**Kick-off: air and water drone for a university robotics group**

The group needs a quadcopter drone that flies, settles into a pool, drives under water and climbs out again untouched. It is a thesis prototype, so we build one this year and plan no series. Students will run and repair it. A damaged arm must come off complete, with hand tools and no soldering.

**In the air**
- Flying mass at most 1.3 kg, with thrust of twice the weight.
- Hover for 0.11 h (about 6.5 minutes) on 160 W.
- Rotor speed at most 8,000 rpm, for which the flight cage's screens are rated.
- With rotors turning, it fits a circle of 650 mm, the clear width of the cage door.
- It survives a hard upright landing on one corner: 50 N.

**In the water**
- Fresh pool water, 2 m deep. Electronics protected to IP68.
- Thrust changes from full up to full down within 0.2 s, so that the craft can hold its attitude.
- If the drives stop, it floats up by itself. The surplus lift must be small, or it can't dive.
- A radio stop works at full depth.

**Given parts**
The group owns three-cell lithium polymer packs: 11.1 V, 2 Ah, 76 x 34 x 27 mm, 155 g, with XT60 plugs. They are charged outside the craft.

**Cost and workshop**
Parts and materials should stay below EUR 1,500. We are a prototype workshop for plastic and metal parts. There is no money for moulds, and we aren't equipped to cut carbon fibre. One technician builds the craft.

# The design

**What the two fluids ask**

At the 1.3 kg limit, twice the weight is 2 x 1.3 x 9.81 / 4 = 6.4 N per rotor. Water is about 800 times denser than air, so at equal pitch and torque a rotor turns √800 = 28 times slower: about 280 rpm instead of 8,000. At 2 m the pressure is 0.02 MPa. Floating is harder than the mass limit: the craft must weigh just less than the water it displaces.

**Decisions**

1. **One set of rotors, with variable pitch.** Separate air and water propellers need eight drives. Fixed propellers on reversing motors must stop and restart against the water at each reversal. I turn the blades ±22° instead. The servo horn then travels about 74°, which takes 74 x 0.08 / 60 = 0.10 s unloaded. A flatter pitch also lets the motor run faster in water, where sensorless control is weakest.

2. **Rotors of 224 mm, on axes 335 mm apart.** Discs that just touch could reach 269 mm inside the 650 mm circle. For equal thrust and blade shape, though, shaft torque grows with diameter, and a direct drive is short of torque in water. Neighbouring tip circles clear by about 11 mm.

3. **A flooded outrunner drives each rotor directly.** A dry motor needs a rotating shaft seal. This one has potted windings, stainless bearings and a draining cup. At 6.4 N the ideal power is 52 W; if half the shaft power is lost, the torque at the governor's 7,600 rpm is 104 W / 796 rad/s = 0.131 N·m. A 920 rpm/V motor gives 0.0104 N·m/A, so this takes 13 A of the 15 A limit. It is above the 0.10 N·m continuous rating and below the 0.15 N·m peak, so full thrust is for bursts.

4. **The pitch slider runs outside the shaft.** A rod through a hollow shaft would run straight into the arm tube, which carries the leads. Here a 7075 lever, 48 mm between its end pins, spans the shaft. One end stands on an acetal rocker link, which takes up the lever's arc; a servo's pushrod lifts the other. The middle moves a bearing, a bronze sleeve and a pitch plate, and two acetal links work the blade grips. At 22° and 8,000 rpm, each blade tries to flatten with 838² x 1.3 x 10⁻⁷ kg·m² x sin 22° x cos 22° = 0.03 N·m. Two blades on 8 mm arms make about 8 N at the slider, 4 N at the rod and 0.04 N·m on the 10 mm horn. The servo is rated at 0.12 N·m.

5. **The rotor head is sized for a failed governor.** With the blades flat and the battery full, the motor may reach about 11,000 rpm. A 4.8 g blade with its centre of mass at 56 mm then pulls 360 N, and its bolt brings this to about 400 N. The grip and its bearings add some 50 N. A thrust bearing between two ball bearings passes it all to an M2.5 spindle screw: 450 / 3.39 = 133 MPa, where A4-70 yields at 450 MPa. The 7075 grip sees 55 MPa under the blade bolt, of about 500 MPa, and the PA12 tang 360 / (3 x 7.2) = 17 MPa, of about 48 MPa. Hub and spindles are one piece of 316 steel. In water, 5.8 N of lift at 85 mm bends the 3.99 mm spindle to 76 MPa; 316 yields at about 205 MPa.

6. **The battery sets the hull.** The tray's corners reach a radius of 43.5 mm, so the hatch is 89 mm. Seal and screws outside it make the hull 112 mm across. A seam at the arms' plane would cut four sockets, so the hatch is underneath. The shell is printed ASA with a 2 mm wall, to be coated with epoxy against seepage; the coat isn't in the model yet. Hoop stress at 2 m is 0.02 x 55 / 2 = 0.6 MPa.

7. **The lid is also the heat sink.** A printed lid would insulate the speed controllers. A milled 6061 lid takes their heat through gap pads and gives the O-ring a flat groove. A relief valve opens at 0.5 bar if the pack gives off gas.

8. **Flooded arms, each with one sealed plug into the hull.** Sealed tubes would need a seal at every lead exit. I let water in, fill the tubes with closed-cell foam, and seal only the plug at each root. Carbon is out, so the tubes are 6061, 16 mm across with a 0.5 mm wall. A 1 mm wall would add 42 g to the four, about twice the surplus lift. A corner landing gives 50 x 75.5 / 91.5 = 41 MPa at the socket's mouth.

9. **The servo bracket is clamp, servo mount and foot.** This saves separate legs. The printed pod above the tube is the other half of the clamp and holds the motor.

10. **Radio at 433 MHz.** Water absorbs 2.4 GHz within centimetres. At 433 MHz I expect a link at 2 m in pool water.

**Making one craft without moulds**

- Shell, tray, pods, brackets and caps: printed ASA. The shell's seal faces are machined. Brackets are printed with the tube's axis upright, so the layers run from clamp to foot.
- Blades: sintered PA12, with the tangs milled and reamed so that any blade fits any grip.
- Lid, levers and pitch plates are milled. Rings and sleeves are turned; grips and hubs are turned, then milled. Acetal links are milled from sheet.
- Shafts: 420 steel, turned, hardened and ground.
- Tubes and floats: sawn and drilled or milled. Arm plugs: turned ABS. Pushrods: 316 wire, cut and threaded.
- Power board and flight controller: FR4 circuit boards of our own layout.
- Bought: motors, servos, speed controllers, receiver, switch, depth sensor, valve, bearings, ball links, seals and screws. Most are hobby or catalogue parts.

**Leads**

Three motor wires and the servo lead run through each tube and its potted plug to keyed plugs inside the hull. Loops let the lid come out 70 mm while plugged in. No cable crosses a moving joint.

**Assembly and service**

1. Fit inserts, switch, depth sensor, receiver and flight controller in the shell.
2. Stand each shaft foot up and build its motor over it. Each bearing is pressed by its inner ring, so no force passes the balls.
3. Clamp pod and bracket on the tube, fit the servo, draw in the leads, then bond float, cap and plug.
4. Push each arm into its socket and fit its single screw.
5. Add slider, lever, rocker link, pushrod and rotor head.
6. Build power board, tray and battery on the lid, plug in and close.
7. Test for leaks through the valve's hole, fit the valve, then hang the blades so that they can just swing.

To change an arm, open the lid's eight screws, pull two plugs and remove one arm screw.

**Check against the brief**

- Mass 1.3 kg: met by the estimate of 1.15 kg; to be weighed.
- Twice the weight in thrust: to be tested. At 8,000 rpm it would need an estimated 19°; at the governor's 7,600 rpm it needs 19 x (8,000 / 7,600)² = 21° of the 22° available, in bursts only. The pitch runs out at about 8,000 x √(19 / 22) = 7,400 rpm, so the governor can hardly be set lower, and the test must be run at its setting.
- Hover 0.11 h on 160 W: to be tested. Ideal power is 61 W, so drive and blades together must reach 38%. Then 0.8 x 22.2 Wh / 160 W = 0.11 h.
- 8,000 rpm: missed. I set the governor at 7,600 rpm, since a setting at the limit would leave nothing for overshoot. This costs more pitch and torque at full thrust. If the governor fails, the rotor still exceeds the screens' rating, though the head is sized for 11,000 rpm. Before release a trip independent of the speed controllers must cut the motors before a rotor passes 8,000 rpm, though the craft then drops inside the cage. It has to be worked out how the trip reads each rotor's speed, as the leads fill all four holes of the arm's plug, and how it cuts the motors' supply. The governor's overshoot plus the speed gained while the trip acts must stay below 400 rpm; both are still to be measured. The model does not have this trip.
- 650 mm circle: met, 561 mm.
- 50 N upright landing: met by calculation. With the load at the foot's middle, the tube sees 41 MPa, the printed socket root about 12 MPa and the bracket a few MPa; at the foot's outer edge, tube and socket see up to a quarter more, and the edge of the servo lead's hole about 3 x 50 x 45.5 / 91.5 = 75 MPa. The tube yields at about 275 MPa, and printed ASA breaks at about 30 MPa. Sideways knocks are to be tested.
- 2 m and IP68: to be tested, above all the servos' output seals and the coated shell. Corrosion is open: the bare 7075 grips, rings and pitch plates touch steel or bronze, and must be anodised before release.
- Reversal in 0.2 s: 0.10 s unloaded; to be tested in water.
- Floats up: to be tested. The craft displaces about 1.17 litres, so the surplus is some 20 g, less than the error of the sum. It must be trimmed in the pool with ballast or foam, for which the model has no place yet.
- Radio stop at 2 m: to be tested.
- Climbing out: not shown. The eight blades displace about 40 cm³, twice the surplus, so the craft floats with its rotors in the surface. How they get from about 280 rpm to flying speed there, before the craft sinks back, must be worked out, then tested.
- Given battery: met; the tray leaves it 0.7 mm on each side, and the power board has an XT60 socket.
- Arm change without soldering: met. A servo alone must be spliced in.
- EUR 1,500: not costed; the parts list must be priced before ordering. Hobby drives, printed housings and blades without moulds serve it.

One more trade-off: play in the linkage makes small pitch angles uncertain. Under water I hold 8° or more. If rotor speed alone trimmed the depth, holding still against 20 g of lift, 0.05 N per rotor, would mean only 280 x √(0.05 / 6.4 x 19 / 8) = 38 rpm, too slow for sensorless control. The flight controller therefore lets one opposite pair push up and the other down, each at 8° or more, and trims depth by their difference in pitch. At 280 rpm and 8° each rotor pushes 6.4 x 8 / 19 = 2.7 N, and about 0.3° more on the pair that pushes down holds the craft against its 0.2 N of lift. That is near a hobby servo's finest step. The steeper pair also has more torque, which turns the craft, and evening out the pitch would undo the trim. The flight controller must therefore run that pair slightly slower and give it a little more pitch to make up the thrust. All this is to be tested in the pool.

design.py (build123d, millimetres) builds the pieces and their assembly, and ends with product, the parts list, where each made piece names the folder of its shop programs. Its other words: bodies: what moves as one, the first standing still; joins: how the copies of a body hold; joints: a tree, each at 0 in the pose drawn; loops: pins that close a linkage; cables: drawn only; order: each copy with the way it comes from, and how far; show: about six seconds of the product at work; yearly: how many are made in a year; spec: the ratings, loads, sizes and flows of such a product; drives: what moves each axis; balances: it walks, flies, swims or balances; tolerances: datums, sizes and fits that matter, by piece. Part 1 of 3:

FILE: design.py
"""Air and water quadcopter: a sealed hull, four tube arms, and four rotors whose blade pitch a servo sets."""

import math

from build123d import *


# ---- Layout. Heights are measured from the plane of the arm tubes; the craft stands on its four servo brackets.
ARM_Z = 50  # the tubes' plane above the floor
ROTOR_SPAN = 335  # between opposite rotor axes
POD_R = ROTOR_SPAN / 2
HANDS = (1, -1, 1, -1)  # +1 turns anticlockwise from above; arms on +x, +y, -x, -y
ROTOR_ANGLES = (45, 47, 125, 120)  # each rotor's span from its arm
PITCH, PITCH_LIMIT = 6, 22  # blade pitch as drawn, and the most either way
STACK_ANGLE = -45  # battery, boards and stubs lie between the arms
M2_CLEAR, M3_CLEAR = 2.2, 3.4
HOLE_PLAY = 0.3  # on the diameter of printed holes that a thread passes
INSERT_L, INSERT_ROOM = 4, 5.5  # heat-set inserts and their blind holes

# ---- Hull
HULL_D, RIM_Z, CREASE_Z, APEX_Z = 112, -11.5, 45, 76
HULL_WALL = 2
HATCH_D, FLANGE_T, HATCH_CHAMFER = 89, 4.5, 1.5  # opening and flange under the hull; the leads slide out over the chamfer
LID_SCREWS, LID_SCREW_R, HULL_BOSS_D = 8, 52.2, 7.4
LID_SCREW_M, LID_SCREW_L, LID_SCREW_HEAD, LID_SCREW_CLEAR = 2.5, 8, 5.6, 2.9  # countersunk, ISO 10642
LID_INSERT_D, M3_INSERT_D = LID_SCREW_M + 1, 4
RIM_HOLES = [(LID_SCREW_R * math.cos(a), LID_SCREW_R * math.sin(a)) for a in (2 * math.pi * (k + 0.5) / LID_SCREWS for k in range(LID_SCREWS))]
KEY_AT, KEY_D, KEY_L, KEY_PRESS = (LID_SCREW_R, 0), 3, 8, 0.02  # a dowel ISO 2338, so that the lid goes on one way only
SOCKET_D, SOCKET_END, KEEL_W, SOCKET_BLEND = 20, 92, 16, 10
SOCKET_FLOOR, SOCKET_BORE, SEAL_WAY_D, SEAL_LEAD_IN = 62, 16.1, 13.5, 1.2  # reamed for the tube, and for the O-ring of its plug
ARM_SCREW_R, ARM_SCREW_CLEAR = 70, 3.2  # one screw up through each keel holds and clocks the arm
PAD_R, PAD_W, PAD_TOP, PAD_END = 51, 24, 16, 44  # the wall is thicker behind each socket
STUB_PITCH, STUB_D, STUB_TOP, STUB_FLATS, STUB_BAND_Z = 21, 9, 82.5, 8, 79.5
STUB_SEAT_Z, STUB_NUT_Z, STUB_TAIL_Z = 73, 69, 65.5
PORT_M, PORT_PITCH, PORT_CORD, PORT_GROOVE_W, PORT_GROOVE = 8, 0.75, 1.5, 2, 1.15  # switch, depth sensor and relief valve: thread, O-ring and its groove
PORT_FLANGE_D, PORT_FLANGE_T, PORT_SEAT_D, PORT_BOSS_D = 14, 2, 14.4, 12  # the flange seats hard round the O-ring
BUTTON_D, BUTTON_H, BUTTON_TRAVEL = 5.5, 4, 1

# ---- Lid, which also cools the speed controllers
LID_T, LID_FLOOR_T, LID_CHAMFER = 3.5, 1.2, 0.5
LID_Z = RIM_Z - LID_T
SEAL_RING, SEAL_CORD, SEAL_BORE, GROOVE_W, GROOVE_DEPTH = 90, 2.5, 92, 3.3, 2  # the ring is stretched by 2 %, and so stays in its groove
SEAL_FITTED = SEAL_BORE - 0.4  # its bore as it sits, pressing on the groove's inner wall
PILOT_D, PILOT_WALL, PILOT_H, PILOT_CHAMFER = HATCH_D - 0.6, 1.4, 1.5, 0.4
LID_BOSS_D, LID_BOSS_H, LID_TAP_DEPTH, LID_DRILL_DEPTH = 7, 7.4, 5.2, 6.2
TRAY_SCREWS, BOARD_SCREWS = [(u, v) for u in (-31, 31) for v in (-13, 13)], [(-8.5, -24), (0, 29.5)]
VALVE_AT, VALVE_L, VALVE_BORE, VALVE_FLATS, VALVE_HEAD_H = (0, 10), 5.5, 4, 11, 4

# ---- Inside the hull
BOARD_T, BOARD_HOLE = 1.6, 3.2
POWER_Z, POWER_BAND, POWER_WINGS, POWER_CORNER = LID_Z + LID_BOSS_H, (71, 43), (25, 78), 2
QUARTERS = ((1, 1), (-1, 1), (-1, -1), (1, -1))  # the side of the stack on which each arm lies
ESC_L, ESC_W, ESC_H, ESC_AT = 23, 12, 4.5, (19.5, 20)
ESC_Z, ESC_PAD_T = POWER_Z - ESC_H, 2  # the gap pad is squeezed by 0.3
ESC_PIN_X, ESC_PIN_PITCH, ESC_PIN_D, ESC_PIN_L, ESC_PIN_HOLE = -9, 4.8, 1.5, 2.6, 1.6  # plus, throttle and minus, soldered in the power board
ESC_SOCKET_X, ESC_SOCKET_H, ESC_PLUG_H, MR30_PITCH = 8, 7, 13, 3.5
MR30, ESC_SOCKET = (11.6, 5.4), Pos(ESC_SOCKET_X, 0, ESC_H) * Rot(0, 0, 90)  # the AMASS MR30 socket of the motor's plug
XT60_L, XT60_W, XT60_H, XT60_GRIP, XT60_PITCH, XT60_PIN_D, XT60_AT = 15.5, 8.3, 16, 8, 7.2, 4.5, (0, -30)  # AMASS XT60, upright, and its plug
TRAY_Z, TRAY_LEG_H, TRAY_LEG_D, TRAY_SEAT, TRAY_WALL, TRAY_RIM, TRAY_CORNER = POWER_Z + BOARD_T, 6.6, 8.6, 2, 1.6, 8, 2
BATTERY_L, BATTERY_W, BATTERY_H, BATTERY_PLAY = 76, 34, 27, 0.7
BATTERY_Z, STRAPPED_H = TRAY_Z + TRAY_LEG_H + TRAY_WALL, TRAY_WALL + BATTERY_H
STRAP_W, STRAP_T, STRAP_SLOT = 12, 1.2, (14, 1.8)
CONTROL_SIZE, CONTROL_PITCH, CONTROL_CORNER = 38, 30.5, 3
CONTROL_HOLES = [(u * CONTROL_PITCH / 2, v * CONTROL_PITCH / 2) for u in (-1, 1) for v in (-1, 1)]
MOUNT_Z, MOUNT_D, MOUNT_H, MOUNT_STUD, MOUNT_TAP, MOUNT_BOSS_D = 64, 6, 8, 4.5, 5.2, 8  # the flight controller hangs in the dome, parts downward
CONTROL_Z = MOUNT_Z - MOUNT_H
PH, ZH = (2, 3.9, 4.5, 6, 8), (1.5, 3, 3.5, 4.5, 6)  # JST series: pitch, length beyond the pins, width, height, mated height
PLUG_GRIP = 0.03  # plugs stay in by friction
SERVO_SOCKET_AT, SWITCH_SOCKET_AT, POWER_LINK_AT = (8.6, 33.5), (8.5, -24.5), (0, 23)
CONTROL_LINK_AT, RADIO_SOCKET_AT, LEAK_SOCKET_AT, DEPTH_SOCKET_AT = (-15.5, 0), (15.5, 5.75), (15.5, -5.5), (0, -15.5)
RADIO_R, RADIO_Z, RADIO_SIZE, AERIAL_D, AERIAL_L = 53.3, 8, (11, 3, 17), 4.5, 20  # stuck to a flat on the wall
LEAK_AT, LEAK_SIZE = (29.7, -23.8), (7, 4, 2)

# ---- Arms. Each comes off the hull with its motor, servo and leads. Water may enter the tube: foam keeps it afloat, and the plug at its root seals the hull.
TUBE_D, TUBE_TIP = 16, 234
TUBE_WALL, TUBE_ROOT = 0.5, 64  # as light as a 16 x 14 carbon tube, so that the craft floats
TUBE_BORE, GLUE_PLAY = TUBE_D - 2 * TUBE_WALL, 0.2  # the play is on the diameter of plug, float and cap
CAP_H, CAP_ROUND = 5, 4
CAP_PLUG_L, CAP_WALL = 4, 1.6
PHASE_X, PHASE_HOLE, SERVO_LEAD_X, SERVO_LEAD_HOLE = -11, 8.3, -27, 4  # where the leads enter the tube, from the rotor axis
PHASE_WAY_D, GROMMET_D, GROMMET_BORE, GROMMET_LIP, GROMMET_GROOVE = 6, 6.5, 2.5, 1.2, 1  # the pod's spigot and a grommet keep the leads off the holes' edges
PHASE_D, SERVO_LEAD_D, CORE_D, MAIN_D = 1.8, 2, 0.9, 4.2  # a motor phase, a servo's three cores together, one signal core, and a battery lead
PLUG_NOSE, PLUG_END, PLUG_NOSE_D, PLUG_COLLAR_D = 52, 76, SEAL_WAY_D - 0.1, 15.8
PLUG_RING, PLUG_GROOVE_AT, PLUG_GROOVE_D = 11, 57.8, SEAL_WAY_D - 2 * PORT_GROOVE  # O-ring 11 x 1.5
PLUG_CUP_D, PLUG_CUP_L, PLUG_INSERT_Z, WIRE_R, WIRE_HOLE = 10, 5, -7.1, 3.4, 2.1  # the leads fill four holes in the floor of the potting cup
WIRE_SPOTS = [(WIRE_R * math.cos(math.radians(a)), WIRE_R * math.sin(math.radians(a))) for a in (0, 60, 120, 180)]
FLOAT_ROOT, FLOAT_SLIT_W, FLOAT_SLIT_END, FLOAT_FLAT_Z, FLOAT_FLAT_END = 88, 2.2, 162, -5.8, 146  # the leads lie in the slit, and the flat clears the grommet

# ---- Pod and servo bracket
BLOCK_L, BLOCK_W, BLOCK_TOP, BLOCK_CORNER = 37, 31, 13, 3
CUP_D, CUP_TOP = 35, 44
CUP_WALL, CUP_FLOOR_Z, DRAIN_D, DRAIN_Y = 2, 11, 3, 11.8
CLAMP_GAP, CLAMP_FLANGE_T, CLAMP_WALL = 0.8, 3.4, 2.5
CLAMP_SCREW_D, CLAMP_SCREW_L, CLAMP_PILOT_D, CLAMP_PILOT_L = 2.9, 13, 2.4, 10  # thread-forming, so that they don't shake loose
CLAMP_SCREWS = [(x, y) for x in (-15, 15) for y in (-12, 12)]  # a driver reaches them past the servo
MOTOR_Z, MOTOR_SEAT_T, PEDESTAL_D, HEAD_ROOM_D, CLIP_ROOM_D, CLIP_ROOM_H = 22, 5, 9, 6.2, 8.6, 3.6
LUG_T, LUG_R, RIB_Y, ROCKER_Z = 5, 3.2, 25, 40
GUARD_XS, GUARD_T, GUARD_Y = (-5, 7.5), 2.5, 23  # the two ribs beside the pushrod
PLATE_Y, PLATE_T = 2, 4
PLATE_ROOT_T, PLATE_ROOT_Z = 7, -10.5  # the plate is a foot, and thickens toward the clamp
SERVO_X, SERVO_Z = -1.5, -29  # the middle of the servo's case
WINDOW_L, WINDOW_H, WINDOW_AT = 14, 5, (-1.5, -16.5)
SERVO_RAISE, LEAD_NOTCH = 4, (2.6, 3.2)  # the servo goes in this much higher, where its lead passes a notch

# ---- Motor: a 2212 outrunner on the 16 x 19 M3 pattern, refitted with a long shaft and stainless bearings
MOTOR_D, MOTOR_BASE_D, MOTOR_BASE_T, STATOR_D, STATOR_H, MOTOR_TUBE_D, MOTOR_TUBE_H = 27.9, 25.6, 3.5, 22, 12, 10.4, 22
MOTOR_HOLES = [(r * math.cos(math.radians(a)), r * math.sin(math.radians(a))) for r, a in ((8, 45), (9.5, 135), (8, 225), (9.5, 315))]
BELL_BOSS_D, BELL_H, SET_SCREW_Z = 10, 30, 27.8
MOTOR_BEARING, SLIDER_BEARING, GRIP_BEARING, THRUST_BEARING = (4, 8, 3), (6, 10, 3), (4, 8, 3), (4, 8, 3.5)
BOND_PLAY = 0.02  # all outer rings are held by retaining compound
MOTOR_SEAT_D, SLIDER_SEAT_D, GRIP_SEAT_D = (size[1] + BOND_PLAY for size in (MOTOR_BEARING, SLIDER_BEARING, GRIP_BEARING))
SHIM_T, THRUST_WASHER_T = 0.2, 1.1
SHAFT_D, SHAFT_SLIDE_D, SHAFT_FOOT_Z, SHAFT_TOP_Z = 4, 3.96, 19.5, 79
SHAFT_FLAT, SHAFT_FLAT_L, SHAFT_TOP_CHAMFER = 0.4, 3.2, 0.6
CLIP_D, CLIP_T, CLIP_GROOVE_W = 3.2, 0.6, 0.65  # DIN 6799
CLIP_Z = MOTOR_Z - SHIM_T - CLIP_T

# ---- Servo: a waterproof micro servo, 23 x 12
SERVO_L, SERVO_W, SERVO_UP, SERVO_DOWN, SERVO_AXIS = 22.8, 12.2, 6.8, 20.5, 6.1
EARS_L, EAR_T, EAR_PITCH, SERVO_PLAY = 32.3, 2.5, 27.8, 0.5
EAR_SCREW_D, EAR_SCREW_L, EAR_PILOT_D = 2.2, 8, 1.8  # thread-forming
SERVO_BOSS_H, SPLINE_D, SPLINE_H, HORN_R, HORN_T, HORN_FACE = 4, 4.8, 3, 10, 2.4, 15
SERVO_SHAFT_X = SERVO_X - SERVO_L / 2 + SERVO_AXIS

# ---- Pitch linkage, at zero pitch
LEVER_Z, LEVER_HALF, LEVER_T, LEVER_ARM_W = 58, 24, 3.4, 3
ROCKER_W, ROCKER_T = 5, 4
ROCKER_L = LEVER_Z - ROCKER_Z
SIDE_PLAY = 0.1  # beside each link and cheek
SMALL_PIVOT, LARGE_PIVOT = (2, 2.2, 1.6, 1.9, 3.5, 1.5), (2.5, 4.2, 2, 3, 4.5, 1.8)  # shoulder, its length, thread, its length, head, its height
PIVOT_PLAY = 0.03  # the shoulders are ground under size, and ordered by length in steps of 0.1
BALL_D, BALL_STAND, BALL_TOP, EYE_D, EYE_T, SHANK_D, SHANK_L, SHANK_BORE_L = 4.75, 3, 1.8, 7, 2.6, 4.6, 16, 8
ROD_D, ROD_THREAD_L, ROD_IN, ROD_CHAMFER = 2, 10, 7, 0.25
RING_D, RING_H, RING_LIP_D = 15, 4.6, 8.8
EDGE = 0.3  # chamfers and lead-ins of the small turned pieces
CHEEK_T, LEVER_ROOM, LEVER_FILLET = 2, 1.4, 2.5
SLEEVE_FLANGE_D, SLEEVE_FLANGE_T, SLEEVE_NECK_D, SLEEVE_PRESS = 7.4, 1, 5.6, 0.02
SLEEVE_LEAD_IN, SLEEVE_MOUTH = 0.5, 0.5  # the neck's taper as turned, and the bore's mouth once it is flared
YOKE_Z, YOKE_T, YOKE_HUB_D, YOKE_ARM_W, YOKE_TIP, YOKE_FILLET = 63.5, 3.4, 8.6, 3, 2, 2.2
PITCH_ARM_R, LINK_W, LINK_T = 8, 4, 2

# ---- Rotor head and blades
ROTOR_Z, ROTOR_D = 76, 224
LINK_L = ROTOR_Z - YOKE_Z
HUB_D, HUB_L = 9, 6.4
SPINDLE_D, SPINDLE_M, SPINDLE_SCREW_L, SPINDLE_TAP_L, SPINDLE_DRILL_L, SPINDLE_CHAMFER = GRIP_BEARING[0] - 0.01, 2.5, 6, 7, 8, 0.15  # the hub's two arms, a sliding fit in the grips' bearings
SPINDLE_FLANGE_D, SPINDLE_FLANGE_T = 6, 0.5  # the spindle screw's flange takes the blade's pull from the whole face of the inner ring
HUB_WASHER, GRIP_FLOAT = (4.3, 9, 0.3), 0.2  # the grip is drawn flung outward, clear of its washer
GRIP_D, GRIP_END, GRIP_FLATS = 11, 24.5, 10.4
GRIP_ARM_T, GRIP_ARM_D, GRIP_ARM_TIP, GRIP_CHAMFER = 2.8, 11.4, 2.2, 0.5
GRIP_X = HUB_L / 2 + HUB_WASHER[2] + GRIP_FLOAT
GRIP_LIP_T, GRIP_LIP_D, FORK_X, FORK_W = 0.8, 7, 15.6, 6  # the fork is deep enough for the blade to swing into line with its pull
BOLT_X, BOLT_M, BOLT_L, BOLT_SHANK_L, BOLT_HOLE = 21, 3, 16, 10, 3.03  # the blade hangs on this bolt's plain shank
INNER_BEARING_X = GRIP_X + GRIP_LIP_T
THRUST_X = INNER_BEARING_X + GRIP_BEARING[2] + SHIM_T
OUTER_BEARING_X = THRUST_X + THRUST_BEARING[2] + SHIM_T
GRIP_END_PLAY = 0.06  # the spindle screw seats on the spindle and leaves the grip free
SPINDLE_END = OUTER_BEARING_X + GRIP_BEARING[2] + GRIP_END_PLAY
CHORD = 20
TANG_W, TANG_T, TANG_X, TANG_CHAMFER = GRIP_D, FORK_W - 0.04, FORK_X + 0.8, 0.5  # both faces are milled to a push fit in the fork
TANG_CORE_D, CUFF_X, CUFF_END = 7.2, GRIP_END + 1, 37  # the core lies, with room to swing, in the bore that runs through the fork, and the cuff fairs it into the blade
TRAILING_T = 0.8  # a sintered edge is no thinner
BLADE_ROWS = [  # radius, leading edge, chord, thickness: symmetric, for thrust both ways, and as stiff in sintered nylon as a thinner glass-filled one
    (CUFF_X, 4.2, 9.4, 5.4), (31, 5.3, 16, 5), (CUFF_END, 5.9, 19.4, 4.6), (45, 6, CHORD, 4.2), (57, 6, CHORD, 3.6), (70, 6, CHORD, 3),
    (83, 6, CHORD, 2.5), (95, 6, CHORD, 2.1), (103, 5.8, 19.8, 1.9), (108, 4.9, 18.8, 1.7), (ROTOR_D / 2, 2.4, 16, 1.5),
]

BELOW, ABOVE = (Align.CENTER, Align.CENTER, Align.MAX), (Align.CENTER, Align.CENTER, Align.MIN)


def outline(points, plane=Plane.XZ):
    """A closed polygon on a plane: on XZ, the (radius, height) half section of a round piece."""
    return plane * Face(Wire.make_polygon([(*p, 0) for p in points]))


def lobe(big, small, reach):
    """Two circles, the small one at y = reach, and the tangents between them."""
    s = (big - small) / reach
    c = math.sqrt(1 - s * s)
    a, b, d, e = (big * c, big * s), (small * c, reach + small * s), (-small * c, reach + small * s), (-big * c, big * s)
    return Face(Wire([Edge.make_line(a, b), Edge.make_three_point_arc(b, (0, reach + small), d), Edge.make_line(d, e), Edge.make_three_point_arc(e, (0, -big), a)]))


def dome_section(wall):
    """Half section of the hull, this far inside its skin: a cylinder under a spherical cap."""
    rise, r = APEX_Z - CREASE_Z, HULL_D / 2 - wall
    sphere = ((HULL_D / 2) ** 2 + rise**2) / (2 * rise)
    on_cap = lambda x: (x, APEX_Z - sphere + math.sqrt((sphere - wall) ** 2 - x * x))
    floor = RIM_Z + (FLANGE_T if wall else 0)
    sides = Wire.make_polygon([on_cap(0), (0, floor), (r, floor), on_cap(r)], close=False)
    return Plane.XZ * Face(Wire([*sides.edges(), Edge.make_three_point_arc(on_cap(r), on_cap(r / 2), on_cap(0))]))


def socket_section():
    """An arm socket and its keel, whose sides are tangent to it."""
    r, foot = SOCKET_D / 2, KEEL_W / 2
    angle = math.atan2(RIM_Z, foot) + math.acos(r / math.hypot(RIM_Z, foot))
    y, z = r * math.cos(angle), r * math.sin(angle)
    sides = Wire.make_polygon([(-y, z), (-foot, RIM_Z), (foot, RIM_Z), (y, z)], close=False)
    return Face(Wire([*sides.edges(), Edge.make_three_point_arc((y, z), (0, r), (-y, z))]))


def blade_section(x, lead, chord, thick):
    """A four-digit symmetric aerofoil across the span at x, with a blunt trailing edge."""
    half = lambda t: 5 * (thick - 0.3 * TRAILING_T) * (0.2969 * t**0.5 - 0.126 * t - 0.3516 * t**2 + 0.2843 * t**3 - 0.1036 * t**4) + t * TRAILING_T / 2
    steps = [(k / 8) ** 2 for k in range(9)]
    points = [(x, lead - t * chord, half(t)) for t in steps[::-1]] + [(x, lead - t * chord, -half(t)) for t in steps[1:]]
    return Face(Wire([Edge.make_spline([Vector(p) for p in points], parameters=list(range(len(points)))), Edge.make_line(points[-1], points[0])]))


# ======== Made pieces: hull


def make_hull_room():
    """The hollow of the hull, without what stands into it."""
    ledge, wall = RIM_Z + FLANGE_T, HULL_D / 2
    with BuildPart() as room:
        revolve(dome_section(HULL_WALL), Axis.Z)
        pad = outline([(PAD_R, ledge), (wall, ledge), (wall, PAD_END), (wall - HULL_WALL, PAD_END), (PAD_R, PAD_TOP)])
        for k in range(4):  # pads that spread the arms' bending
            extrude(pad.rotate(Axis.Z, 90 * k), PAD_W / 2, both=True, mode=Mode.SUBTRACT)
        with Locations(Rot(0, 0, STACK_ANGLE)):  # bosses, and the receiver's flat
            with Locations((0, 0, RIM_Z)), Locations(*RIM_HOLES, KEY_AT):
                Cylinder(HULL_BOSS_D / 2, INSERT_ROOM + 2, align=ABOVE, mode=Mode.SUBTRACT)
            with Locations((0, 0, MOUNT_Z)), Locations(*CONTROL_HOLES):
                Cylinder(MOUNT_BOSS_D / 2, APEX_Z, align=ABOVE, mode=Mode.SUBTRACT)
            with Locations((0, 0, STUB_NUT_Z)), PolarLocations(STUB_PITCH / 2, 2):
                Cylinder(PORT_FLANGE_D / 2 + 1.5, APEX_Z, align=ABOVE, mode=Mode.SUBTRACT)
            with Locations((0, -RADIO_R, ledge)):
                Box(RADIO_SIZE[0] + 2, HULL_WALL, RADIO_Z + RADIO_SIZE[2] - ledge - 2, align=(Align.CENTER, Align.MAX, Align.MIN), mode=Mode.SUBTRACT)
        hatch = HATCH_D / 2
        revolve(outline([(0, RIM_Z), (hatch + 0.4, RIM_Z), (hatch, RIM_Z + 0.4), (hatch, ledge - HATCH_CHAMFER), (hatch + HATCH_CHAMFER, ledge), (0, ledge)]), Axis.Z)
    return room.part


def make_hull_shell():
    room = make_hull_room()
    with BuildPart() as shell:
        revolve(dome_section(0), Axis.Z)
        for k in range(4):  # arm sockets, each on a keel, blended into the wall
            plane = Plane.YZ.rotated((0, 0, 90 * k)).offset(PAD_R)
            extrude(plane * socket_section(), SOCKET_END - PAD_R, dir=plane.z_dir)
        chamfer(shell.edges().filter_by(lambda e: max(abs(e.center().X), abs(e.center().Y)) > SOCKET_END - 0.01), 0.6)
        on_wall = lambda e: all(abs(math.hypot((e @ t).X, (e @ t).Y) - HULL_D / 2) < 0.01 for t in (0, 0.5, 1))
        fillet(shell.edges().filter_by(on_wall).filter_by(lambda e: RIM_Z + 1 < (e @ 0.5).Z < SOCKET_D / 2 + 0.1), SOCKET_BLEND)
        add(room, mode=Mode.SUBTRACT)
        bore, seal = SOCKET_BORE / 2, SEAL_WAY_D / 2
        way = outline([(PAD_R - 1, 0), (PAD_R - 1, seal), (SOCKET_FLOOR - SEAL_LEAD_IN, seal), (SOCKET_FLOOR, seal + 0.5), (SOCKET_FLOOR, bore), (SOCKET_END - 0.4, bore),
                       (SOCKET_END, bore + 0.4), (SOCKET_END, 0)])
        for k in range(4):  # tube seat, shoulder and seal bore
            revolve(way.rotate(Axis.Z, 90 * k), (Axis.X, Axis.Y)[k % 2], mode=Mode.SUBTRACT)
        with PolarLocations(ARM_SCREW_R, 4):
            Cylinder(ARM_SCREW_CLEAR / 2, -RIM_Z, align=BELOW, mode=Mode.SUBTRACT)
        with Locations(Rot(0, 0, STACK_ANGLE)):  # all holes for inserts and dowel are blind, so that none is a leak path
            with Locations((0, 0, RIM_Z)):
                with Locations(*RIM_HOLES):
                    Cylinder(LID_INSERT_D / 2, INSERT_ROOM, align=ABOVE, mode=Mode.SUBTRACT)
                with Locations(KEY_AT):
                    Cylinder((KEY_D + HOLE_PLAY) / 2, INSERT_ROOM, align=ABOVE, mode=Mode.SUBTRACT)
            with Locations((0, 0, MOUNT_Z)), Locations(*CONTROL_HOLES):
                Cylinder(M3_INSERT_D / 2, INSERT_ROOM, align=ABOVE, mode=Mode.SUBTRACT)
            with Locations((0, 0, STUB_SEAT_Z)), PolarLocations(STUB_PITCH / 2, 2):  # spot faces for the switch and the depth sensor
                Cylinder(PORT_SEAT_D / 2, APEX_Z, align=ABOVE, mode=Mode.SUBTRACT)
                Cylinder((PORT_M + HOLE_PLAY) / 2, STUB_SEAT_Z - STUB_NUT_Z, align=BELOW, mode=Mode.SUBTRACT)
    return shell.part


def make_hull_lid():
    """Its outer face lies on z = 0, and the battery along x."""
    rim, pilot, groove = HULL_D / 2, PILOT_D / 2, SEAL_BORE / 2
    with BuildPart() as lid:
        revolve(outline([(0, 0), (rim - LID_CHAMFER, 0), (rim, LID_CHAMFER), (rim, LID_T), (groove + GROOVE_W, LID_T), (groove + GROOVE_W, LID_T - GROOVE_DEPTH),
                         (groove, LID_T - GROOVE_DEPTH), (groove, LID_T), (pilot, LID_T), (pilot, LID_T + PILOT_H - PILOT_CHAMFER), (pilot - PILOT_CHAMFER, LID_T + PILOT_H),
                         (pilot - PILOT_WALL, LID_T + PILOT_H), (pilot - PILOT_WALL, LID_FLOOR_T), (0, LID_FLOOR_T)]), Axis.Z)
        with Locations(*TRAY_SCREWS, *BOARD_SCREWS):
            Cylinder(LID_BOSS_D / 2, LID_BOSS_H, align=ABOVE)
            with Locations((0, 0, LID_BOSS_H)):
                Cylinder(1.5, LID_TAP_DEPTH, align=BELOW, mode=Mode.SUBTRACT)  # M3, blind
                Cylinder(1.25, LID_DRILL_DEPTH, align=BELOW, mode=Mode.SUBTRACT)
        with Locations(VALVE_AT):
            Cylinder(PORT_BOSS_D / 2, VALVE_L, align=ABOVE)
            Hole(PORT_M / 2)
        with Locations(KEY_AT):
            Hole((KEY_D - KEY_PRESS) / 2)
        with Locations(Rot(180, 0, 0)), Locations(*RIM_HOLES):
            CounterSinkHole(LID_SCREW_CLEAR / 2, LID_SCREW_HEAD / 2, LID_T, 90)
    return lid.part


def make_battery_tray():
    """A tub on four legs, which stand on z = 0. It stops the battery on all sides, and the strap passes through two slots and closes on top."""
    length, width, floor = BATTERY_L + 2 * BATTERY_PLAY, BATTERY_W + 2 * BATTERY_PLAY, BATTERY_Z - TRAY_Z
    with BuildPart() as tray:
        with BuildSketch(Plane.XY.offset(TRAY_LEG_H)):
            RectangleRounded(length + 2 * TRAY_WALL, width + 2 * TRAY_WALL, TRAY_CORNER + TRAY_WALL)
            RectangleRounded(STRAP_SLOT[0] + 2 * TRAY_WALL, BATTERY_W + 2 * (STRAP_SLOT[1] + TRAY_WALL), 1)
        extrude(amount=TRAY_WALL + TRAY_RIM)
        with BuildSketch(Plane.XY.offset(floor)):
            RectangleRounded(length, width, TRAY_CORNER)
        extrude(amount=TRAY_RIM, mode=Mode.SUBTRACT)
        chamfer(tray.faces().sort_by(Axis.Z)[-1].inner_wires()[0].edges(), 0.6)
        with GridLocations(1, BATTERY_W + STRAP_SLOT[1], 1, 2):
            Box(*STRAP_SLOT, floor + TRAY_RIM, align=ABOVE, mode=Mode.SUBTRACT)
        with Locations(*TRAY_SCREWS):
            Cylinder(TRAY_LEG_D / 2, TRAY_LEG_H, align=ABOVE)
            with Locations((0, 0, floor)):
                CounterBoreHole(M3_CLEAR / 2, HEAD_ROOM_D / 2, floor - TRAY_SEAT, floor)
    return tray.part


def esc_place(u, v):
    """A speed controller in the stack's plan: its socket end points away from the battery."""
    return Pos(u * ESC_AT[0], v * ESC_AT[1]) * Rot(0, 0, 90 * v)


def make_power_board():
    """A band under the battery, and two wings that carry the sockets beside it."""
    with BuildPart() as board:
        with BuildSketch() as plan:
            Rectangle(*POWER_BAND)
            Rectangle(*POWER_WINGS)
            fillet(plan.vertices(), POWER_CORNER)
            with Locations(*TRAY_SCREWS, *BOARD_SCREWS):
                Circle(BOARD_HOLE / 2, mode=Mode.SUBTRACT)
            with Locations(XT60_AT), GridLocations(1, XT60_PITCH, 1, 2):
                Circle(XT60_PIN_D / 2, mode=Mode.SUBTRACT)
            with Locations(*[esc_place(u, v) * Pos(ESC_PIN_X, 0) for u, v in QUARTERS]), GridLocations(1, ESC_PIN_PITCH, 1, 3):
                Circle(ESC_PIN_HOLE / 2, mode=Mode.SUBTRACT)
        extrude(amount=BOARD_T)
    return board.part


def make_flight_controller():
    with BuildPart() as board:
        with BuildSketch():
            RectangleRounded(CONTROL_SIZE, CONTROL_SIZE, CONTROL_CORNER)
            with Locations(*CONTROL_HOLES):
                Circle(BOARD_HOLE / 2, mode=Mode.SUBTRACT)
        extrude(amount=BOARD_T)
    return board.part


# ======== Made pieces: arms and pods. A pod's x runs out along its arm, and its z is the rotor axis.


def make_arm_tube():
    """Along x, from the hull's axis."""
    with BuildPart() as tube:
        with BuildSketch(Plane.YZ.offset(TUBE_ROOT)):
            Circle(TUBE_D / 2)
            Circle(TUBE_D / 2 - TUBE_WALL, mode=Mode.SUBTRACT)
        extrude(amount=TUBE_TIP - TUBE_ROOT)
        with Locations((POD_R + PHASE_X, 0, 0)):
            Cylinder(PHASE_HOLE / 2, TUBE_D, align=ABOVE, mode=Mode.SUBTRACT)
        with Locations((POD_R + SERVO_LEAD_X, 0, 0)):
            Cylinder(SERVO_LEAD_HOLE / 2, TUBE_D, align=BELOW, mode=Mode.SUBTRACT)
        with Locations((ARM_SCREW_R, 0, 0)):
            Cylinder(ARM_SCREW_CLEAR / 2, TUBE_D, align=BELOW, mode=Mode.SUBTRACT)
    return tube.part


def plug_skin():
    """Place along the arm and radius of the plug's outside, from its nose to its end."""
    nose, collar, spigot = PLUG_NOSE_D / 2, PLUG_COLLAR_D / 2, (TUBE_BORE - GLUE_PLAY) / 2
    return [(PLUG_NOSE, nose - 0.5), (PLUG_NOSE + 0.5, nose), (SOCKET_FLOOR, nose), (SOCKET_FLOOR, collar - 0.5), (SOCKET_FLOOR + 0.5, collar), (TUBE_ROOT, collar),
            (TUBE_ROOT, spigot), (PLUG_END - 0.5, spigot), (PLUG_END, spigot - 0.5)]


def make_arm_plug():
    """Bonded in the tube's root; its nose seals in the hull, and the leads are potted in its cup. Along x, from the hull's axis."""
    cup, floor = PLUG_CUP_D / 2, PLUG_NOSE + PLUG_CUP_L
    with BuildPart() as plug:
        revolve(outline([(floor, 0), (floor, cup), (PLUG_NOSE, cup), *plug_skin(), (PLUG_END, 0)]), Axis.X)
        with BuildSketch(Plane.YZ.offset(PLUG_GROOVE_AT)):
            Circle(PLUG_COLLAR_D / 2)
            Circle(PLUG_GROOVE_D / 2, mode=Mode.SUBTRACT)
        extrude(amount=PORT_GROOVE_W, mode=Mode.SUBTRACT)
        with BuildSketch(Plane.YZ.offset(floor)), Locations(*WIRE_SPOTS):
            Circle(WIRE_HOLE / 2)
        extrude(amount=PLUG_END - floor, mode=Mode.SUBTRACT)
        with Locations((ARM_SCREW_R, 0, PLUG_INSERT_Z + INSERT_ROOM)):
            Cylinder(M3_INSERT_D / 2, TUBE_D, align=BELOW, mode=Mode.SUBTRACT)
    return plug.part


def make_arm_float():
    """Rigid closed-cell foam, pushed in from the tube's tip. Along x, from the hull's axis."""
    with BuildPart() as core:
        with BuildSketch(Plane.YZ.offset(FLOAT_ROOT)):
            Circle((TUBE_BORE - GLUE_PLAY) / 2)
        extrude(amount=TUBE_TIP - CAP_PLUG_L - GLUE_PLAY - FLOAT_ROOT)
        with BuildSketch(), Locations((FLOAT_ROOT, 0)):
            SlotOverall(2 * (FLOAT_SLIT_END - FLOAT_ROOT), FLOAT_SLIT_W)
        extrude(amount=TUBE_D, both=True, mode=Mode.SUBTRACT)
        with Locations((FLOAT_ROOT, 0, FLOAT_FLAT_Z)):
            Box(2 * (FLOAT_FLAT_END - FLOAT_ROOT), TUBE_D, TUBE_D, align=BELOW, mode=Mode.SUBTRACT)
    return core.part


def make_tube_cap():
    plug = (TUBE_BORE - GLUE_PLAY) / 2
    with BuildPart() as cap:
        Cylinder(TUBE_D / 2 + 0.3, CAP_H, align=ABOVE)
        fillet(cap.edges().sort_by(Axis.Z)[-1], CAP_ROUND)
        Cylinder(plug, CAP_PLUG_L, align=BELOW)
        chamfer(cap.edges().sort_by(Axis.Z)[0], 0.4)
        Cylinder(plug - CAP_WALL, CAP_PLUG_L, align=BELOW, mode=Mode.SUBTRACT)
    return cap.part


def make_motor_pod():
    """Upper half of the tube clamp, the cup round the motor, the lug of the rocker link, and the ribs that guard the pushrod."""
    cup, waist = CUP_D / 2, BLOCK_W / 2
    with BuildPart() as pod:
        with BuildSketch(Plane.XY.offset(CLAMP_GAP / 2)):
            RectangleRounded(BLOCK_L, BLOCK_W, BLOCK_CORNER)
        extrude(amount=BLOCK_TOP - CLAMP_GAP / 2)
        chamfer(pod.edges().group_by(Axis.Z)[-1], 0.8)
        revolve(outline([(0, CUP_FLOOR_Z), (waist - 0.5, CUP_FLOOR_Z), (cup, BLOCK_TOP + 3), (cup, CUP_TOP - 3), (cup - 0.8, CUP_TOP), (0, CUP_TOP)]), Axis.Z)
        with BuildSketch(Plane.YZ.offset(-LEVER_ARM_W / 2)):
            Polygon((waist - 1, CUP_FLOOR_Z - 2), (RIB_Y, BLOCK_TOP + 8), (RIB_Y, ROCKER_Z), (waist - 1, ROCKER_Z), align=None)
            Polygon((RIB_Y - 1, ROCKER_Z - 9), (LEVER_HALF + LUG_R, ROCKER_Z), (LEVER_HALF, ROCKER_Z + LUG_R), (waist - 1, ROCKER_Z + LUG_R), (waist - 1, ROCKER_Z - 9), align=None)
            with Locations((LEVER_HALF, ROCKER_Z)):
                Circle(LUG_R)
                Circle(1.5, mode=Mode.SUBTRACT)  # M2 insert
        extrude(amount=LUG_T)
        with BuildSketch(*[Plane.YZ.offset(x) for x in GUARD_XS]):
            Polygon((3 - waist, CUP_FLOOR_Z - 2), (3 - waist, ROCKER_Z), (-GUARD_Y, ROCKER_Z), (-GUARD_Y, BLOCK_TOP + 8), align=None)
        extrude(amount=GUARD_T)
        room = cup - CUP_WALL
        revolve(outline([(0, CUP_FLOOR_Z), (room - 2, CUP_FLOOR_Z), (room - 2, BLOCK_TOP), (room, BLOCK_TOP + 3.5), (room, CUP_TOP), (0, CUP_TOP)]), Axis.Z, mode=Mode.SUBTRACT)
        with BuildSketch(Plane.XY.offset(CUP_FLOOR_Z)):  # pedestal under the motor
            Circle(CLIP_ROOM_D / 2 + 1.6)
            with Locations(*MOTOR_HOLES):
                Circle(PEDESTAL_D / 2)
        extrude(amount=MOTOR_Z - CUP_FLOOR_Z)
        with Locations((0, 0, MOTOR_Z)):
            Cylinder(CLIP_ROOM_D / 2, CLIP_ROOM_H, align=BELOW, mode=Mode.SUBTRACT)
            Cylinder(DRAIN_D / 2, MOTOR_Z - CUP_FLOOR_Z, align=BELOW, mode=Mode.SUBTRACT)
        with Locations((0, 0, CUP_FLOOR_Z)):  # the room under the lower bearing drains into the cup
            Box(DRAIN_D, 2 * DRAIN_Y, DRAIN_D, align=ABOVE, mode=Mode.SUBTRACT)
        with Locations(*MOTOR_HOLES):
            Cylinder(M3_CLEAR / 2, MOTOR_Z, align=ABOVE, mode=Mode.SUBTRACT)
            Cylinder(HEAD_ROOM_D / 2, MOTOR_Z - MOTOR_SEAT_T, align=ABOVE, mode=Mode.SUBTRACT)
        with Locations((0, DRAIN_Y), (0, -DRAIN_Y)):
            Cylinder(DRAIN_D / 2, CUP_FLOOR_Z, align=ABOVE, mode=Mode.SUBTRACT)
        with Locations(*[(x, y, CLAMP_GAP / 2) for x, y in CLAMP_SCREWS]):
            Cylinder(CLAMP_PILOT_D / 2, CLAMP_PILOT_L, align=ABOVE, mode=Mode.SUBTRACT)
            Cone(CLAMP_SCREW_D / 2 + 0.2, CLAMP_PILOT_D / 2, 0.6, align=ABOVE, mode=Mode.SUBTRACT)
        Cylinder(TUBE_D / 2, BLOCK_L, rotation=(0, 90, 0), mode=Mode.SUBTRACT)
        with Locations((PHASE_X, 0)):  # a spigot keys the pod in the tube's hole, and leads the motor's wires in
            Cylinder((PHASE_HOLE - HOLE_PLAY) / 2, TUBE_D / 2 + 1, align=ABOVE)
            Cylinder(PHASE_WAY_D / 2, MOTOR_Z, align=ABOVE, mode=Mode.SUBTRACT)
        Cylinder(TUBE_BORE / 2, BLOCK_L, rotation=(0, 90, 0), mode=Mode.SUBTRACT)
    return pod.part


def make_servo_bracket():
    """Lower half of the tube clamp, with the plate that carries the servo and serves as a foot."""
    seat = -CLAMP_GAP / 2 - CLAMP_FLANGE_T
    with BuildPart() as bracket:
        with BuildSketch(Plane.YZ) as section:
            Circle(TUBE_D / 2 + CLAMP_WALL)
            Polygon((PLATE_Y, 0), (PLATE_Y, -ARM_Z), (PLATE_Y + PLATE_T, -ARM_Z), (PLATE_Y + PLATE_ROOT_T, PLATE_ROOT_Z), (PLATE_Y + PLATE_ROOT_T, 0), align=None)
            fillet(section.vertices().filter_by(lambda v: -ARM_Z / 2 < v.Y < -TUBE_D / 4 and v.X < PLATE_Y + PLATE_T), 3)
            with Locations((0, -CLAMP_GAP / 2)):
                Rectangle(BLOCK_W, CLAMP_FLANGE_T, align=(Align.CENTER, Align.MAX))
                Rectangle(BLOCK_W, TUBE_D, align=(Align.CENTER, Align.MIN), mode=Mode.SUBTRACT)
            Circle(TUBE_D / 2, mode=Mode.SUBTRACT)
        extrude(amount=BLOCK_L / 2, both=True)
        fillet(bracket.edges().filter_by(Axis.Z).filter_by(lambda e: abs(e.center().Y) > BLOCK_W / 2 - 0.01), BLOCK_CORNER)
        fillet(bracket.edges().filter_by(Axis.Y).group_by(Axis.Z)[0], 1.5)
        with BuildSketch(Plane.XZ):
            with Locations((SERVO_X, SERVO_Z)):
                with Locations((0, SERVO_RAISE / 2)):
                    Rectangle(SERVO_L + SERVO_PLAY, SERVO_W + SERVO_PLAY + SERVO_RAISE)
                with Locations((-(SERVO_L + SERVO_PLAY + LEAD_NOTCH[0]) / 2, SERVO_RAISE)):
                    Rectangle(*LEAD_NOTCH)
                with GridLocations(EAR_PITCH, 1, 2, 1):
                    Circle(EAR_PILOT_D / 2)
            with Locations(WINDOW_AT):
                SlotOverall(WINDOW_L, WINDOW_H)
        extrude(amount=-BLOCK_W, mode=Mode.SUBTRACT)
        with Locations(*[(x, y, seat) for x, y in CLAMP_SCREWS]):
            Cylinder(M3_CLEAR / 2, CLAMP_FLANGE_T, align=ABOVE, mode=Mode.SUBTRACT)
            Cylinder(HEAD_ROOM_D / 2, TUBE_D, align=BELOW, mode=Mode.SUBTRACT)
        with Locations((0, DRAIN_Y, seat), (0, -DRAIN_Y, seat)):
            Cylinder(DRAIN_D / 2, CLAMP_FLANGE_T, align=ABOVE, mode=Mode.SUBTRACT)
    return bracket.part


def make_motor_shaft():
    r, slide, c, top, step = SHAFT_D / 2, SHAFT_SLIDE_D / 2, EDGE, SHAFT_TOP_CHAMFER, MOTOR_Z + BELL_H
    with BuildPart() as shaft:
        revolve(outline([(0, SHAFT_FOOT_Z), (r - c, SHAFT_FOOT_Z), (r, SHAFT_FOOT_Z + c), (r, CLIP_Z), (CLIP_D / 2, CLIP_Z), (CLIP_D / 2, CLIP_Z + CLIP_GROOVE_W),
                         (r, CLIP_Z + CLIP_GROOVE_W), (r, step), (slide, step), (slide, SHAFT_TOP_Z - top), (slide - top, SHAFT_TOP_Z), (0, SHAFT_TOP_Z)]), Axis.Z)
        with Locations((0, r, MOTOR_Z + SET_SCREW_Z), (0, r, ROTOR_Z)):  # sunk flats for the set screws of bell and hub
            Box(SHAFT_D, 2 * SHAFT_FLAT, SHAFT_FLAT_L, mode=Mode.SUBTRACT)
    return shaft.part


# ======== Made pieces: pitch linkage


def sleeve_skin(flared):
    """Radius and height along the sleeve's outside, from its top to its foot."""
    bore, _, width = SLIDER_BEARING
    top, neck, flange = YOKE_Z + YOKE_T / 2 - LEVER_Z, (SLEEVE_NECK_D + SLEEVE_PRESS) / 2, SLEEVE_FLANGE_D / 2
    rim = [(neck + EDGE, top), (neck, top - EDGE)] if flared else [(neck - 0.2, top), (neck, top - SLEEVE_LEAD_IN)]
    return [*rim, (neck, width / 2 - 0.1), (bore / 2, width / 2 - 0.1 - EDGE), (bore / 2, -width / 2), (flange, -width / 2), (flange, -width / 2 - SLEEVE_FLANGE_T)]


def make_slider_sleeve(flared=True):
    """Spins and slides on the shaft; z = 0 is the middle of its bearing. Its top is flared into the pitch plate's countersink."""
    skin, r = sleeve_skin(flared), SHAFT_D / 2
    (_, top), (_, foot) = skin[0], skin[-1]
    mouth = [(r, top - SLEEVE_MOUTH), (r + SLEEVE_MOUTH, top)] if flared else [(r, top)]
    with BuildPart() as sleeve:
        revolve(outline([*skin, (r + EDGE, foot), (r, foot + EDGE), *mouth]), Axis.Z)
    return sleeve.part


def make_slider_ring():
    """Stands still on the slider bearing, and hangs in the lever by two shoulder screws."""
    with BuildPart() as ring:
        Cylinder(RING_D / 2, RING_H)
        with Locations((0, 0, SLIDER_BEARING[2] / 2)):
            Cylinder(SLIDER_SEAT_D / 2, RING_H, align=BELOW, mode=Mode.SUBTRACT)
        chamfer(ring.edges().filter_by(GeomType.CIRCLE).filter_by(lambda e: abs(e.center().Z) > RING_H / 2 - 0.01), EDGE)
        Hole(RING_LIP_D / 2)
        with Locations(Plane.YZ):
            Hole(SMALL_PIVOT[2] / 2)
    return ring.part


def make_pitch_plate():
    """Pressed on the sleeve, it clamps the bearing's inner ring and carries the two pitch links; z = 0 is their pins' height."""
    with BuildPart() as plate:
        with BuildSketch() as plan:
            Circle(YOKE_HUB_D / 2)
            Rectangle(YOKE_ARM_W, 2 * (PITCH_ARM_R + YOKE_TIP))
            fillet(plan.vertices().filter_by(lambda v: abs(abs(v.X) - YOKE_ARM_W / 2) < 0.01 and abs(v.Y) < PITCH_ARM_R), YOKE_FILLET)
        extrude(amount=YOKE_T / 2, both=True)
        Cylinder(SLEEVE_FLANGE_D / 2, YOKE_Z - LEVER_Z - SLIDER_BEARING[2] / 2, align=BELOW)
        with Locations((0, 0, YOKE_T / 2)):
            CounterSinkHole(SLEEVE_NECK_D / 2, SLEEVE_NECK_D / 2 + EDGE, counter_sink_angle=90)
        with Locations(Plane.YZ), GridLocations(2 * PITCH_ARM_R, 1, 2, 1):
            Hole(SMALL_PIVOT[2] / 2)
    return plate.part


def make_pitch_lever():
    """A yoke round the slider ring, with the rocker link at +y and the pushrod at -y."""
    inside = RING_D + 2 * SIDE_PLAY
    with BuildPart() as lever:
        with BuildSketch() as plan:
            SlotOverall(inside + LEVER_ROOM + 2 * CHEEK_T, inside + 2 * CHEEK_T, rotation=90)
            Rectangle(LEVER_ARM_W, 2 * LEVER_HALF + 5)
            fillet(plan.vertices().filter_by(lambda v: abs(abs(v.X) - LEVER_ARM_W / 2) < 0.01 and abs(v.Y) < LEVER_HALF), LEVER_FILLET)
            SlotOverall(inside + LEVER_ROOM, inside, rotation=90, mode=Mode.SUBTRACT)
        extrude(amount=LEVER_T / 2, both=True)
        with Locations(Plane.YZ):
            Hole(SMALL_PIVOT[0] / 2)
            with GridLocations(2 * LEVER_HALF, 1, 2, 1):
                Hole(LARGE_PIVOT[2] / 2)
    return lever.part


def flat_link(length, width, thick, hole):
    """A link with one eye at the origin and the other on +x."""
    with BuildPart() as link:
        with BuildSketch():
            with Locations((length / 2, 0)):
                SlotCenterToCenter(length, width)
            with Locations((0, 0), (length, 0)):
                Circle(hole / 2, mode=Mode.SUBTRACT)
        extrude(amount=thick / 2, both=True)
    return link.part


def make_rocker_link():
    return flat_link(ROCKER_L, ROCKER_W, ROCKER_T, LARGE_PIVOT[0])


def make_pitch_link():
    return flat_link(LINK_L, LINK_W, LINK_T, SMALL_PIVOT[0])


def make_pushrod():
    """M2 at both ends, for the ball links."""
    with BuildPart() as rod:
        Cylinder(ROD_D / 2, ROD_L, align=ABOVE)
        chamfer(rod.edges().filter_by(GeomType.CIRCLE), ROD_CHAMFER)
    return rod.part

# ======== Made pieces: rotor head. x runs along the span, and the origin is where span and shaft cross.


def make_rotor_hub():
    """One piece with both spindles. The shaft's end seats on the floor of a reamed bore, and a set screw clamps it there."""
    r, end, c, core = SPINDLE_D / 2, SPINDLE_END, SPINDLE_CHAMFER, 0.41 * SPINDLE_M
    half = [(HUB_L / 2 - EDGE, HUB_D / 2), (HUB_L / 2, HUB_D / 2 - EDGE), (HUB_L / 2, r), (end - c, r), (end, r - c), (end, SPINDLE_M / 2), (end - SPINDLE_TAP_L, SPINDLE_M / 2),
            (end - SPINDLE_TAP_L, core), (end - SPINDLE_DRILL_L, core), (end - SPINDLE_DRILL_L - 0.6, 0)]
    with BuildPart() as hub:
        revolve(outline(half + [(-x, y) for x, y in half[::-1]]), Axis.X)
        floor, bore = SHAFT_TOP_Z - ROTOR_Z, SHAFT_SLIDE_D / 2
        revolve(outline([(0, floor), (bore, floor), (bore, EDGE - HUB_D / 2), (bore + EDGE, -HUB_D / 2), (0, -HUB_D / 2)]), Axis.Z, mode=Mode.SUBTRACT)
        with Locations(Plane((0, 0, 0), z_dir=(0, 1, 0))):
            Cylinder(1.5, HUB_D, align=ABOVE, mode=Mode.SUBTRACT)  # M3
    return hub.part


def make_blade_grip():
    """Symmetric about its chord plane, so that it serves both hands; the pitch arm points to +y."""
    r, bore = GRIP_D / 2, GRIP_SEAT_D / 2
    with BuildPart() as grip:
        extrude(Plane((GRIP_X, 0, 0), x_dir=(0, 0, -1), z_dir=(1, 0, 0)) * lobe(GRIP_ARM_D / 2, GRIP_ARM_TIP, PITCH_ARM_R), GRIP_ARM_T, dir=(1, 0, 0))
        revolve(outline([(GRIP_X, 0), (GRIP_X, r), (GRIP_END - GRIP_CHAMFER, r), (GRIP_END, r - GRIP_CHAMFER), (GRIP_END, 0)]), Axis.X)
        revolve(outline([(GRIP_X, 0), (GRIP_X, GRIP_LIP_D / 2), (INNER_BEARING_X, GRIP_LIP_D / 2), (INNER_BEARING_X, bore), (GRIP_END - EDGE, bore), (GRIP_END, bore + EDGE),
                         (GRIP_END, 0)]), Axis.X, mode=Mode.SUBTRACT)
        with Locations(((FORK_X + GRIP_END + 1) / 2, 0, 0)):
            Box(GRIP_END + 1 - FORK_X, 2 * GRIP_D, FORK_W, mode=Mode.SUBTRACT)
            with Locations((0, 0, GRIP_FLATS / 2 + 1), (0, 0, -GRIP_FLATS / 2 - 1)):
                Box(GRIP_END + 1 - FORK_X, GRIP_D, 2, mode=Mode.SUBTRACT)
        with Locations((BOLT_X, 0, 0)):
            Hole(BOLT_HOLE / 2)
        with Locations(Plane.YZ), Locations((PITCH_ARM_R, 0)):
            Hole(SMALL_PIVOT[2] / 2)
    return grip.part


def make_rotor_blade():
    """The leading edge is at +y."""
    core, c = TANG_CORE_D / 2, TANG_CHAMFER
    with BuildPart() as blade:
        with Locations((TANG_X, 0, 0)):
            Box(CUFF_X - TANG_X, TANG_W, TANG_T, align=(Align.MIN, Align.CENTER, Align.CENTER))
        chamfer(blade.edges().group_by(Axis.X)[0].filter_by(Axis.Y), c)
        with BuildSketch(Plane.YZ.offset(CUFF_X)):
            Rectangle(TANG_W, TANG_T)
        with BuildSketch(Plane.YZ.offset(CUFF_END)):
            Rectangle(TANG_W / 2, TANG_T / 3)
        loft()
        revolve(outline([(TANG_X, 0), (TANG_X, core - 2 * c), (TANG_X + 2 * c, core), (CUFF_X, core), (CUFF_END, core / 2), (CUFF_END, 0)], Plane.XY), Axis.X)
        loft([blade_section(*row) for row in BLADE_ROWS])
        with Locations((BOLT_X, 0, 0)):
            Hole(BOLT_HOLE / 2)
    return blade.part


# ======== Bought pieces


def make_plain_ring(bore, outside, thick):
    with BuildPart() as ring:
        Cylinder(outside / 2, thick, align=ABOVE)
        Hole(bore / 2)
    return ring.part


def make_o_ring(bore, cord):
    with BuildPart() as ring:
        Torus((bore + cord) / 2, cord / 2)
    return ring.part


def make_insert(thread):
    with BuildPart() as insert:
        Cylinder(thread / 2 + 0.5, INSERT_L, align=BELOW)
        Hole(thread / 2)
    return insert.part


def make_screw(thread, length, head, high, key, dome=0, shoulder=None):
    """The head stands on z = 0 and the shank points down; a shoulder is (diameter, length)."""
    with BuildPart() as screw:
        Cylinder(head / 2, high, align=ABOVE)
        fillet(screw.edges().sort_by(Axis.Z)[-1], dome or 0.1 * thread)
        Cylinder(thread / 2, length, align=BELOW)
        chamfer(screw.edges().sort_by(Axis.Z)[0], 0.12 * thread)
        if shoulder:
            Cylinder(shoulder[0] / 2, shoulder[1], align=BELOW)
        with BuildSketch(Plane.XY.offset(high)):
            RegularPolygon(key / 2, 6, major_radius=False)
        extrude(amount=-0.55 * high, mode=Mode.SUBTRACT)
    return screw.part


def make_shoulder_screw(shoulder, long, thread, thread_l, head, high):
    return make_screw(thread, long + thread_l, head, high, 1.5, shoulder=(shoulder - PIVOT_PLAY, long))


def make_spindle_screw():
    """A flanged button head."""
    with BuildPart() as screw:
        add(make_screw(SPINDLE_M, SPINDLE_SCREW_L, 4.7, 1.4, 1.5, 1.2))
        Cylinder(SPINDLE_FLANGE_D / 2, SPINDLE_FLANGE_T, align=ABOVE)
    return screw.part


def make_tapping_screw(d, length):
    r, head, high = d / 2, 0.95 * d, 0.83 * d
    with BuildPart() as screw:
        revolve(outline([(0, -length), (0.1 * d, -length), (r, 0.8 * d - length), (r, 0), (head, 0), (head, high), (0, high)]), Axis.Z)
        fillet(screw.edges().sort_by(Axis.Z)[-1], 0.35 * d)
        with Locations((0, 0, high)), PolarLocations(0, 2, 0, 180):
            Box(d, d / 4, r, align=BELOW, mode=Mode.SUBTRACT)
    return screw.part


def make_countersunk_screw(thread, length, head, key):
    """The head's face lies on z = 0."""
    r = thread / 2
    with BuildPart() as screw:
        revolve(outline([(0, -length), (0.8 * r, -length), (r, 0.2 * r - length), (r, r - head / 2), (head / 2, 0), (0, 0)]), Axis.Z)
        with BuildSketch():
            RegularPolygon(key / 2, 6, major_radius=False)
        extrude(amount=-0.45 * thread, mode=Mode.SUBTRACT)
    return screw.part


def make_dowel():
    with BuildPart() as dowel:
        Cylinder(KEY_D / 2, KEY_L, align=ABOVE)
        chamfer(dowel.edges().filter_by(GeomType.CIRCLE), 0.1 * KEY_D)
    return dowel.part


def make_set_screw():
    with BuildPart() as screw:
        Cylinder(1.5, 3, align=BELOW)
        chamfer(screw.edges().sort_by(Axis.Z)[0], 0.36)
        with BuildSketch():
            RegularPolygon(0.75, 6, major_radius=False)
        extrude(amount=-1.2, mode=Mode.SUBTRACT)
    return screw.part


def make_nut(thread, flats, high, collar=0):
    with BuildPart() as nut:
        with BuildSketch():
            RegularPolygon(flats / 2, 6, major_radius=False)
        extrude(amount=high)
        if collar:
            Cylinder(flats / 2 - 0.1, high + collar, align=ABOVE)
        Hole(thread / 2)
    return nut.part


def make_e_clip():
    with BuildPart() as clip:
        with BuildSketch():
            Circle(3.5)
            Circle(CLIP_D / 2, mode=Mode.SUBTRACT)
            Rectangle(4, 0.85 * CLIP_D, align=(Align.MIN, Align.CENTER), mode=Mode.SUBTRACT)
        extrude(amount=CLIP_T)
    return clip.part


def bearing_split(bore, outside):
    return bore + 0.33 * (outside - bore)


def make_inner_ring(bore, outside, width):
    return make_plain_ring(bore, bearing_split(bore, outside), width)


def make_outer_ring(bore, outside, width):
    """With its balls and shields, which lie below its faces."""
    inner, land = bearing_split(bore, outside) / 2 + 0.03, outside / 2 - 0.15 * (outside - bore)
    with BuildPart() as ring:
        revolve(outline([(inner, 0.25), (land, 0.25), (land, 0), (outside / 2 - 0.15, 0), (outside / 2, 0.15), (outside / 2, width - 0.15), (outside / 2 - 0.15, width),
                         (land, width), (land, width - 0.25), (inner, width - 0.25)]), Axis.Z)
    return ring.part


def make_ball_cage():
    bore, outside, width = THRUST_BEARING
    with BuildPart() as cage:
        Cylinder(outside / 2 - 0.12, 0.4)
        Hole(bore / 2 + 0.08)
        with PolarLocations((bore + outside) / 4, 6):
            Sphere(width / 2 - THRUST_WASHER_T)
    return cage.part


def make_motor_base():
    seat, width = MOTOR_SEAT_D, MOTOR_BEARING[2]
    with BuildPart() as base:
        with BuildSketch():
            Circle(MOTOR_BASE_D / 2)
            with PolarLocations(MOTOR_BASE_D / 2, 4):
                Circle(4.8, mode=Mode.SUBTRACT)
            with Locations(*MOTOR_HOLES):
                Circle(1.5, mode=Mode.SUBTRACT)
        extrude(amount=MOTOR_BASE_T)
        Cylinder(MOTOR_TUBE_D / 2, MOTOR_TUBE_H, align=ABOVE)
        with Locations((0, 0, 0), (0, 0, MOTOR_TUBE_H - width)):
            Cylinder(seat / 2, width, align=ABOVE, mode=Mode.SUBTRACT)
        Hole(seat / 2 - 0.6)
    return base.part


def make_motor_stator():
    middle = (MOTOR_BASE_T + MOTOR_TUBE_H) / 2
    with BuildPart() as stator:
        with Locations((0, 0, middle)):
            Cylinder(STATOR_D / 2, STATOR_H)
            Cylinder(STATOR_D / 2 - 1, MOTOR_TUBE_H - MOTOR_BASE_T - 0.8)  # the coils stand out above and below the teeth
            with PolarLocations(STATOR_D * 0.45, 12, 15):
                Box(STATOR_D * 0.25, 0.9, MOTOR_TUBE_H, mode=Mode.SUBTRACT)
            Hole(MOTOR_TUBE_D / 2)
        with Locations((PHASE_X, 0)):  # where the three leads leave the windings
            Cylinder(2.9, MOTOR_BASE_T + 0.5, align=ABOVE)
    return stator.part


def make_motor_bell():
    r, gap, boss, roof = MOTOR_D / 2, STATOR_D / 2 + 0.25, BELL_BOSS_D / 2, MOTOR_TUBE_H + 0.5
    with BuildPart() as bell:
        revolve(outline([(gap, MOTOR_BASE_T + 1), (r, MOTOR_BASE_T + 1), (r, roof), (r - 2, roof + 2), (boss, roof + 3.5), (boss, BELL_H - 0.4), (boss - 0.4, BELL_H),
                         (SHAFT_D / 2, BELL_H), (SHAFT_D / 2, MOTOR_TUBE_H), (SHAFT_D / 2 + 0.6, MOTOR_TUBE_H), (SHAFT_D / 2 + 0.6, roof), (gap, roof)]), Axis.Z)
        with BuildSketch(Plane.XY.offset(roof)), PolarLocations(8.6, 6):
            RectangleRounded(4.2, 5, 1.2)
        extrude(amount=BELL_H, mode=Mode.SUBTRACT)
        with Locations(Plane((0, 0, SET_SCREW_Z), z_dir=(0, 1, 0))):
            Cylinder(1.5, boss, align=ABOVE, mode=Mode.SUBTRACT)
    return bell.part


def make_servo_case():
    """The ears' underside lies on z = 0, and the output on the z axis."""
    with BuildPart() as case:
        with BuildSketch(Plane.XY.offset(-SERVO_DOWN)), Locations((SERVO_AXIS - SERVO_L / 2, 0)):
            RectangleRounded(SERVO_L, SERVO_W, 0.8)
        extrude(amount=SERVO_UP + SERVO_DOWN)
        chamfer(case.edges().group_by(Axis.Z)[0], 0.5)
        with BuildSketch(), Locations((SERVO_AXIS - SERVO_L / 2, 0)):
            RectangleRounded(EARS_L, SERVO_W, 1)
            with GridLocations(EAR_PITCH, 1, 2, 1):
                Circle(M2_CLEAR / 2, mode=Mode.SUBTRACT)
        extrude(amount=EAR_T)
        with BuildSketch(Plane.XY.offset(SERVO_UP)):
            Circle(SERVO_W / 2 - 0.3)
            with Locations((-SERVO_W / 2 - 0.5, 0)):
                Circle(2.8)
        extrude(amount=SERVO_BOSS_H)
        with Locations((0, 0, SERVO_UP + SERVO_BOSS_H)):
            Hole(SPLINE_D / 2 + 0.03, SERVO_BOSS_H)
    return case.part


def make_servo_output():
    """Splined shaft, aluminium horn and centre screw; the horn points to -x."""
    with BuildPart() as output:
        extrude(Plane((0, 0, HORN_FACE), x_dir=(0, 1, 0)) * lobe(3.8, 2.4, HORN_R), HORN_T, dir=(0, 0, -1))
        with Locations((0, 0, SERVO_UP)):
            Cylinder(SPLINE_D / 2, SERVO_BOSS_H + SPLINE_H, align=ABOVE)
        with Locations((0, 0, HORN_FACE)):
            Cylinder(3.6, HORN_FACE - SERVO_UP - SERVO_BOSS_H - 0.3, align=BELOW)
            Cylinder(1.9, 1.2, align=ABOVE)
        with Locations((-HORN_R, 0, 0)):
            Hole(1)
    return output.part
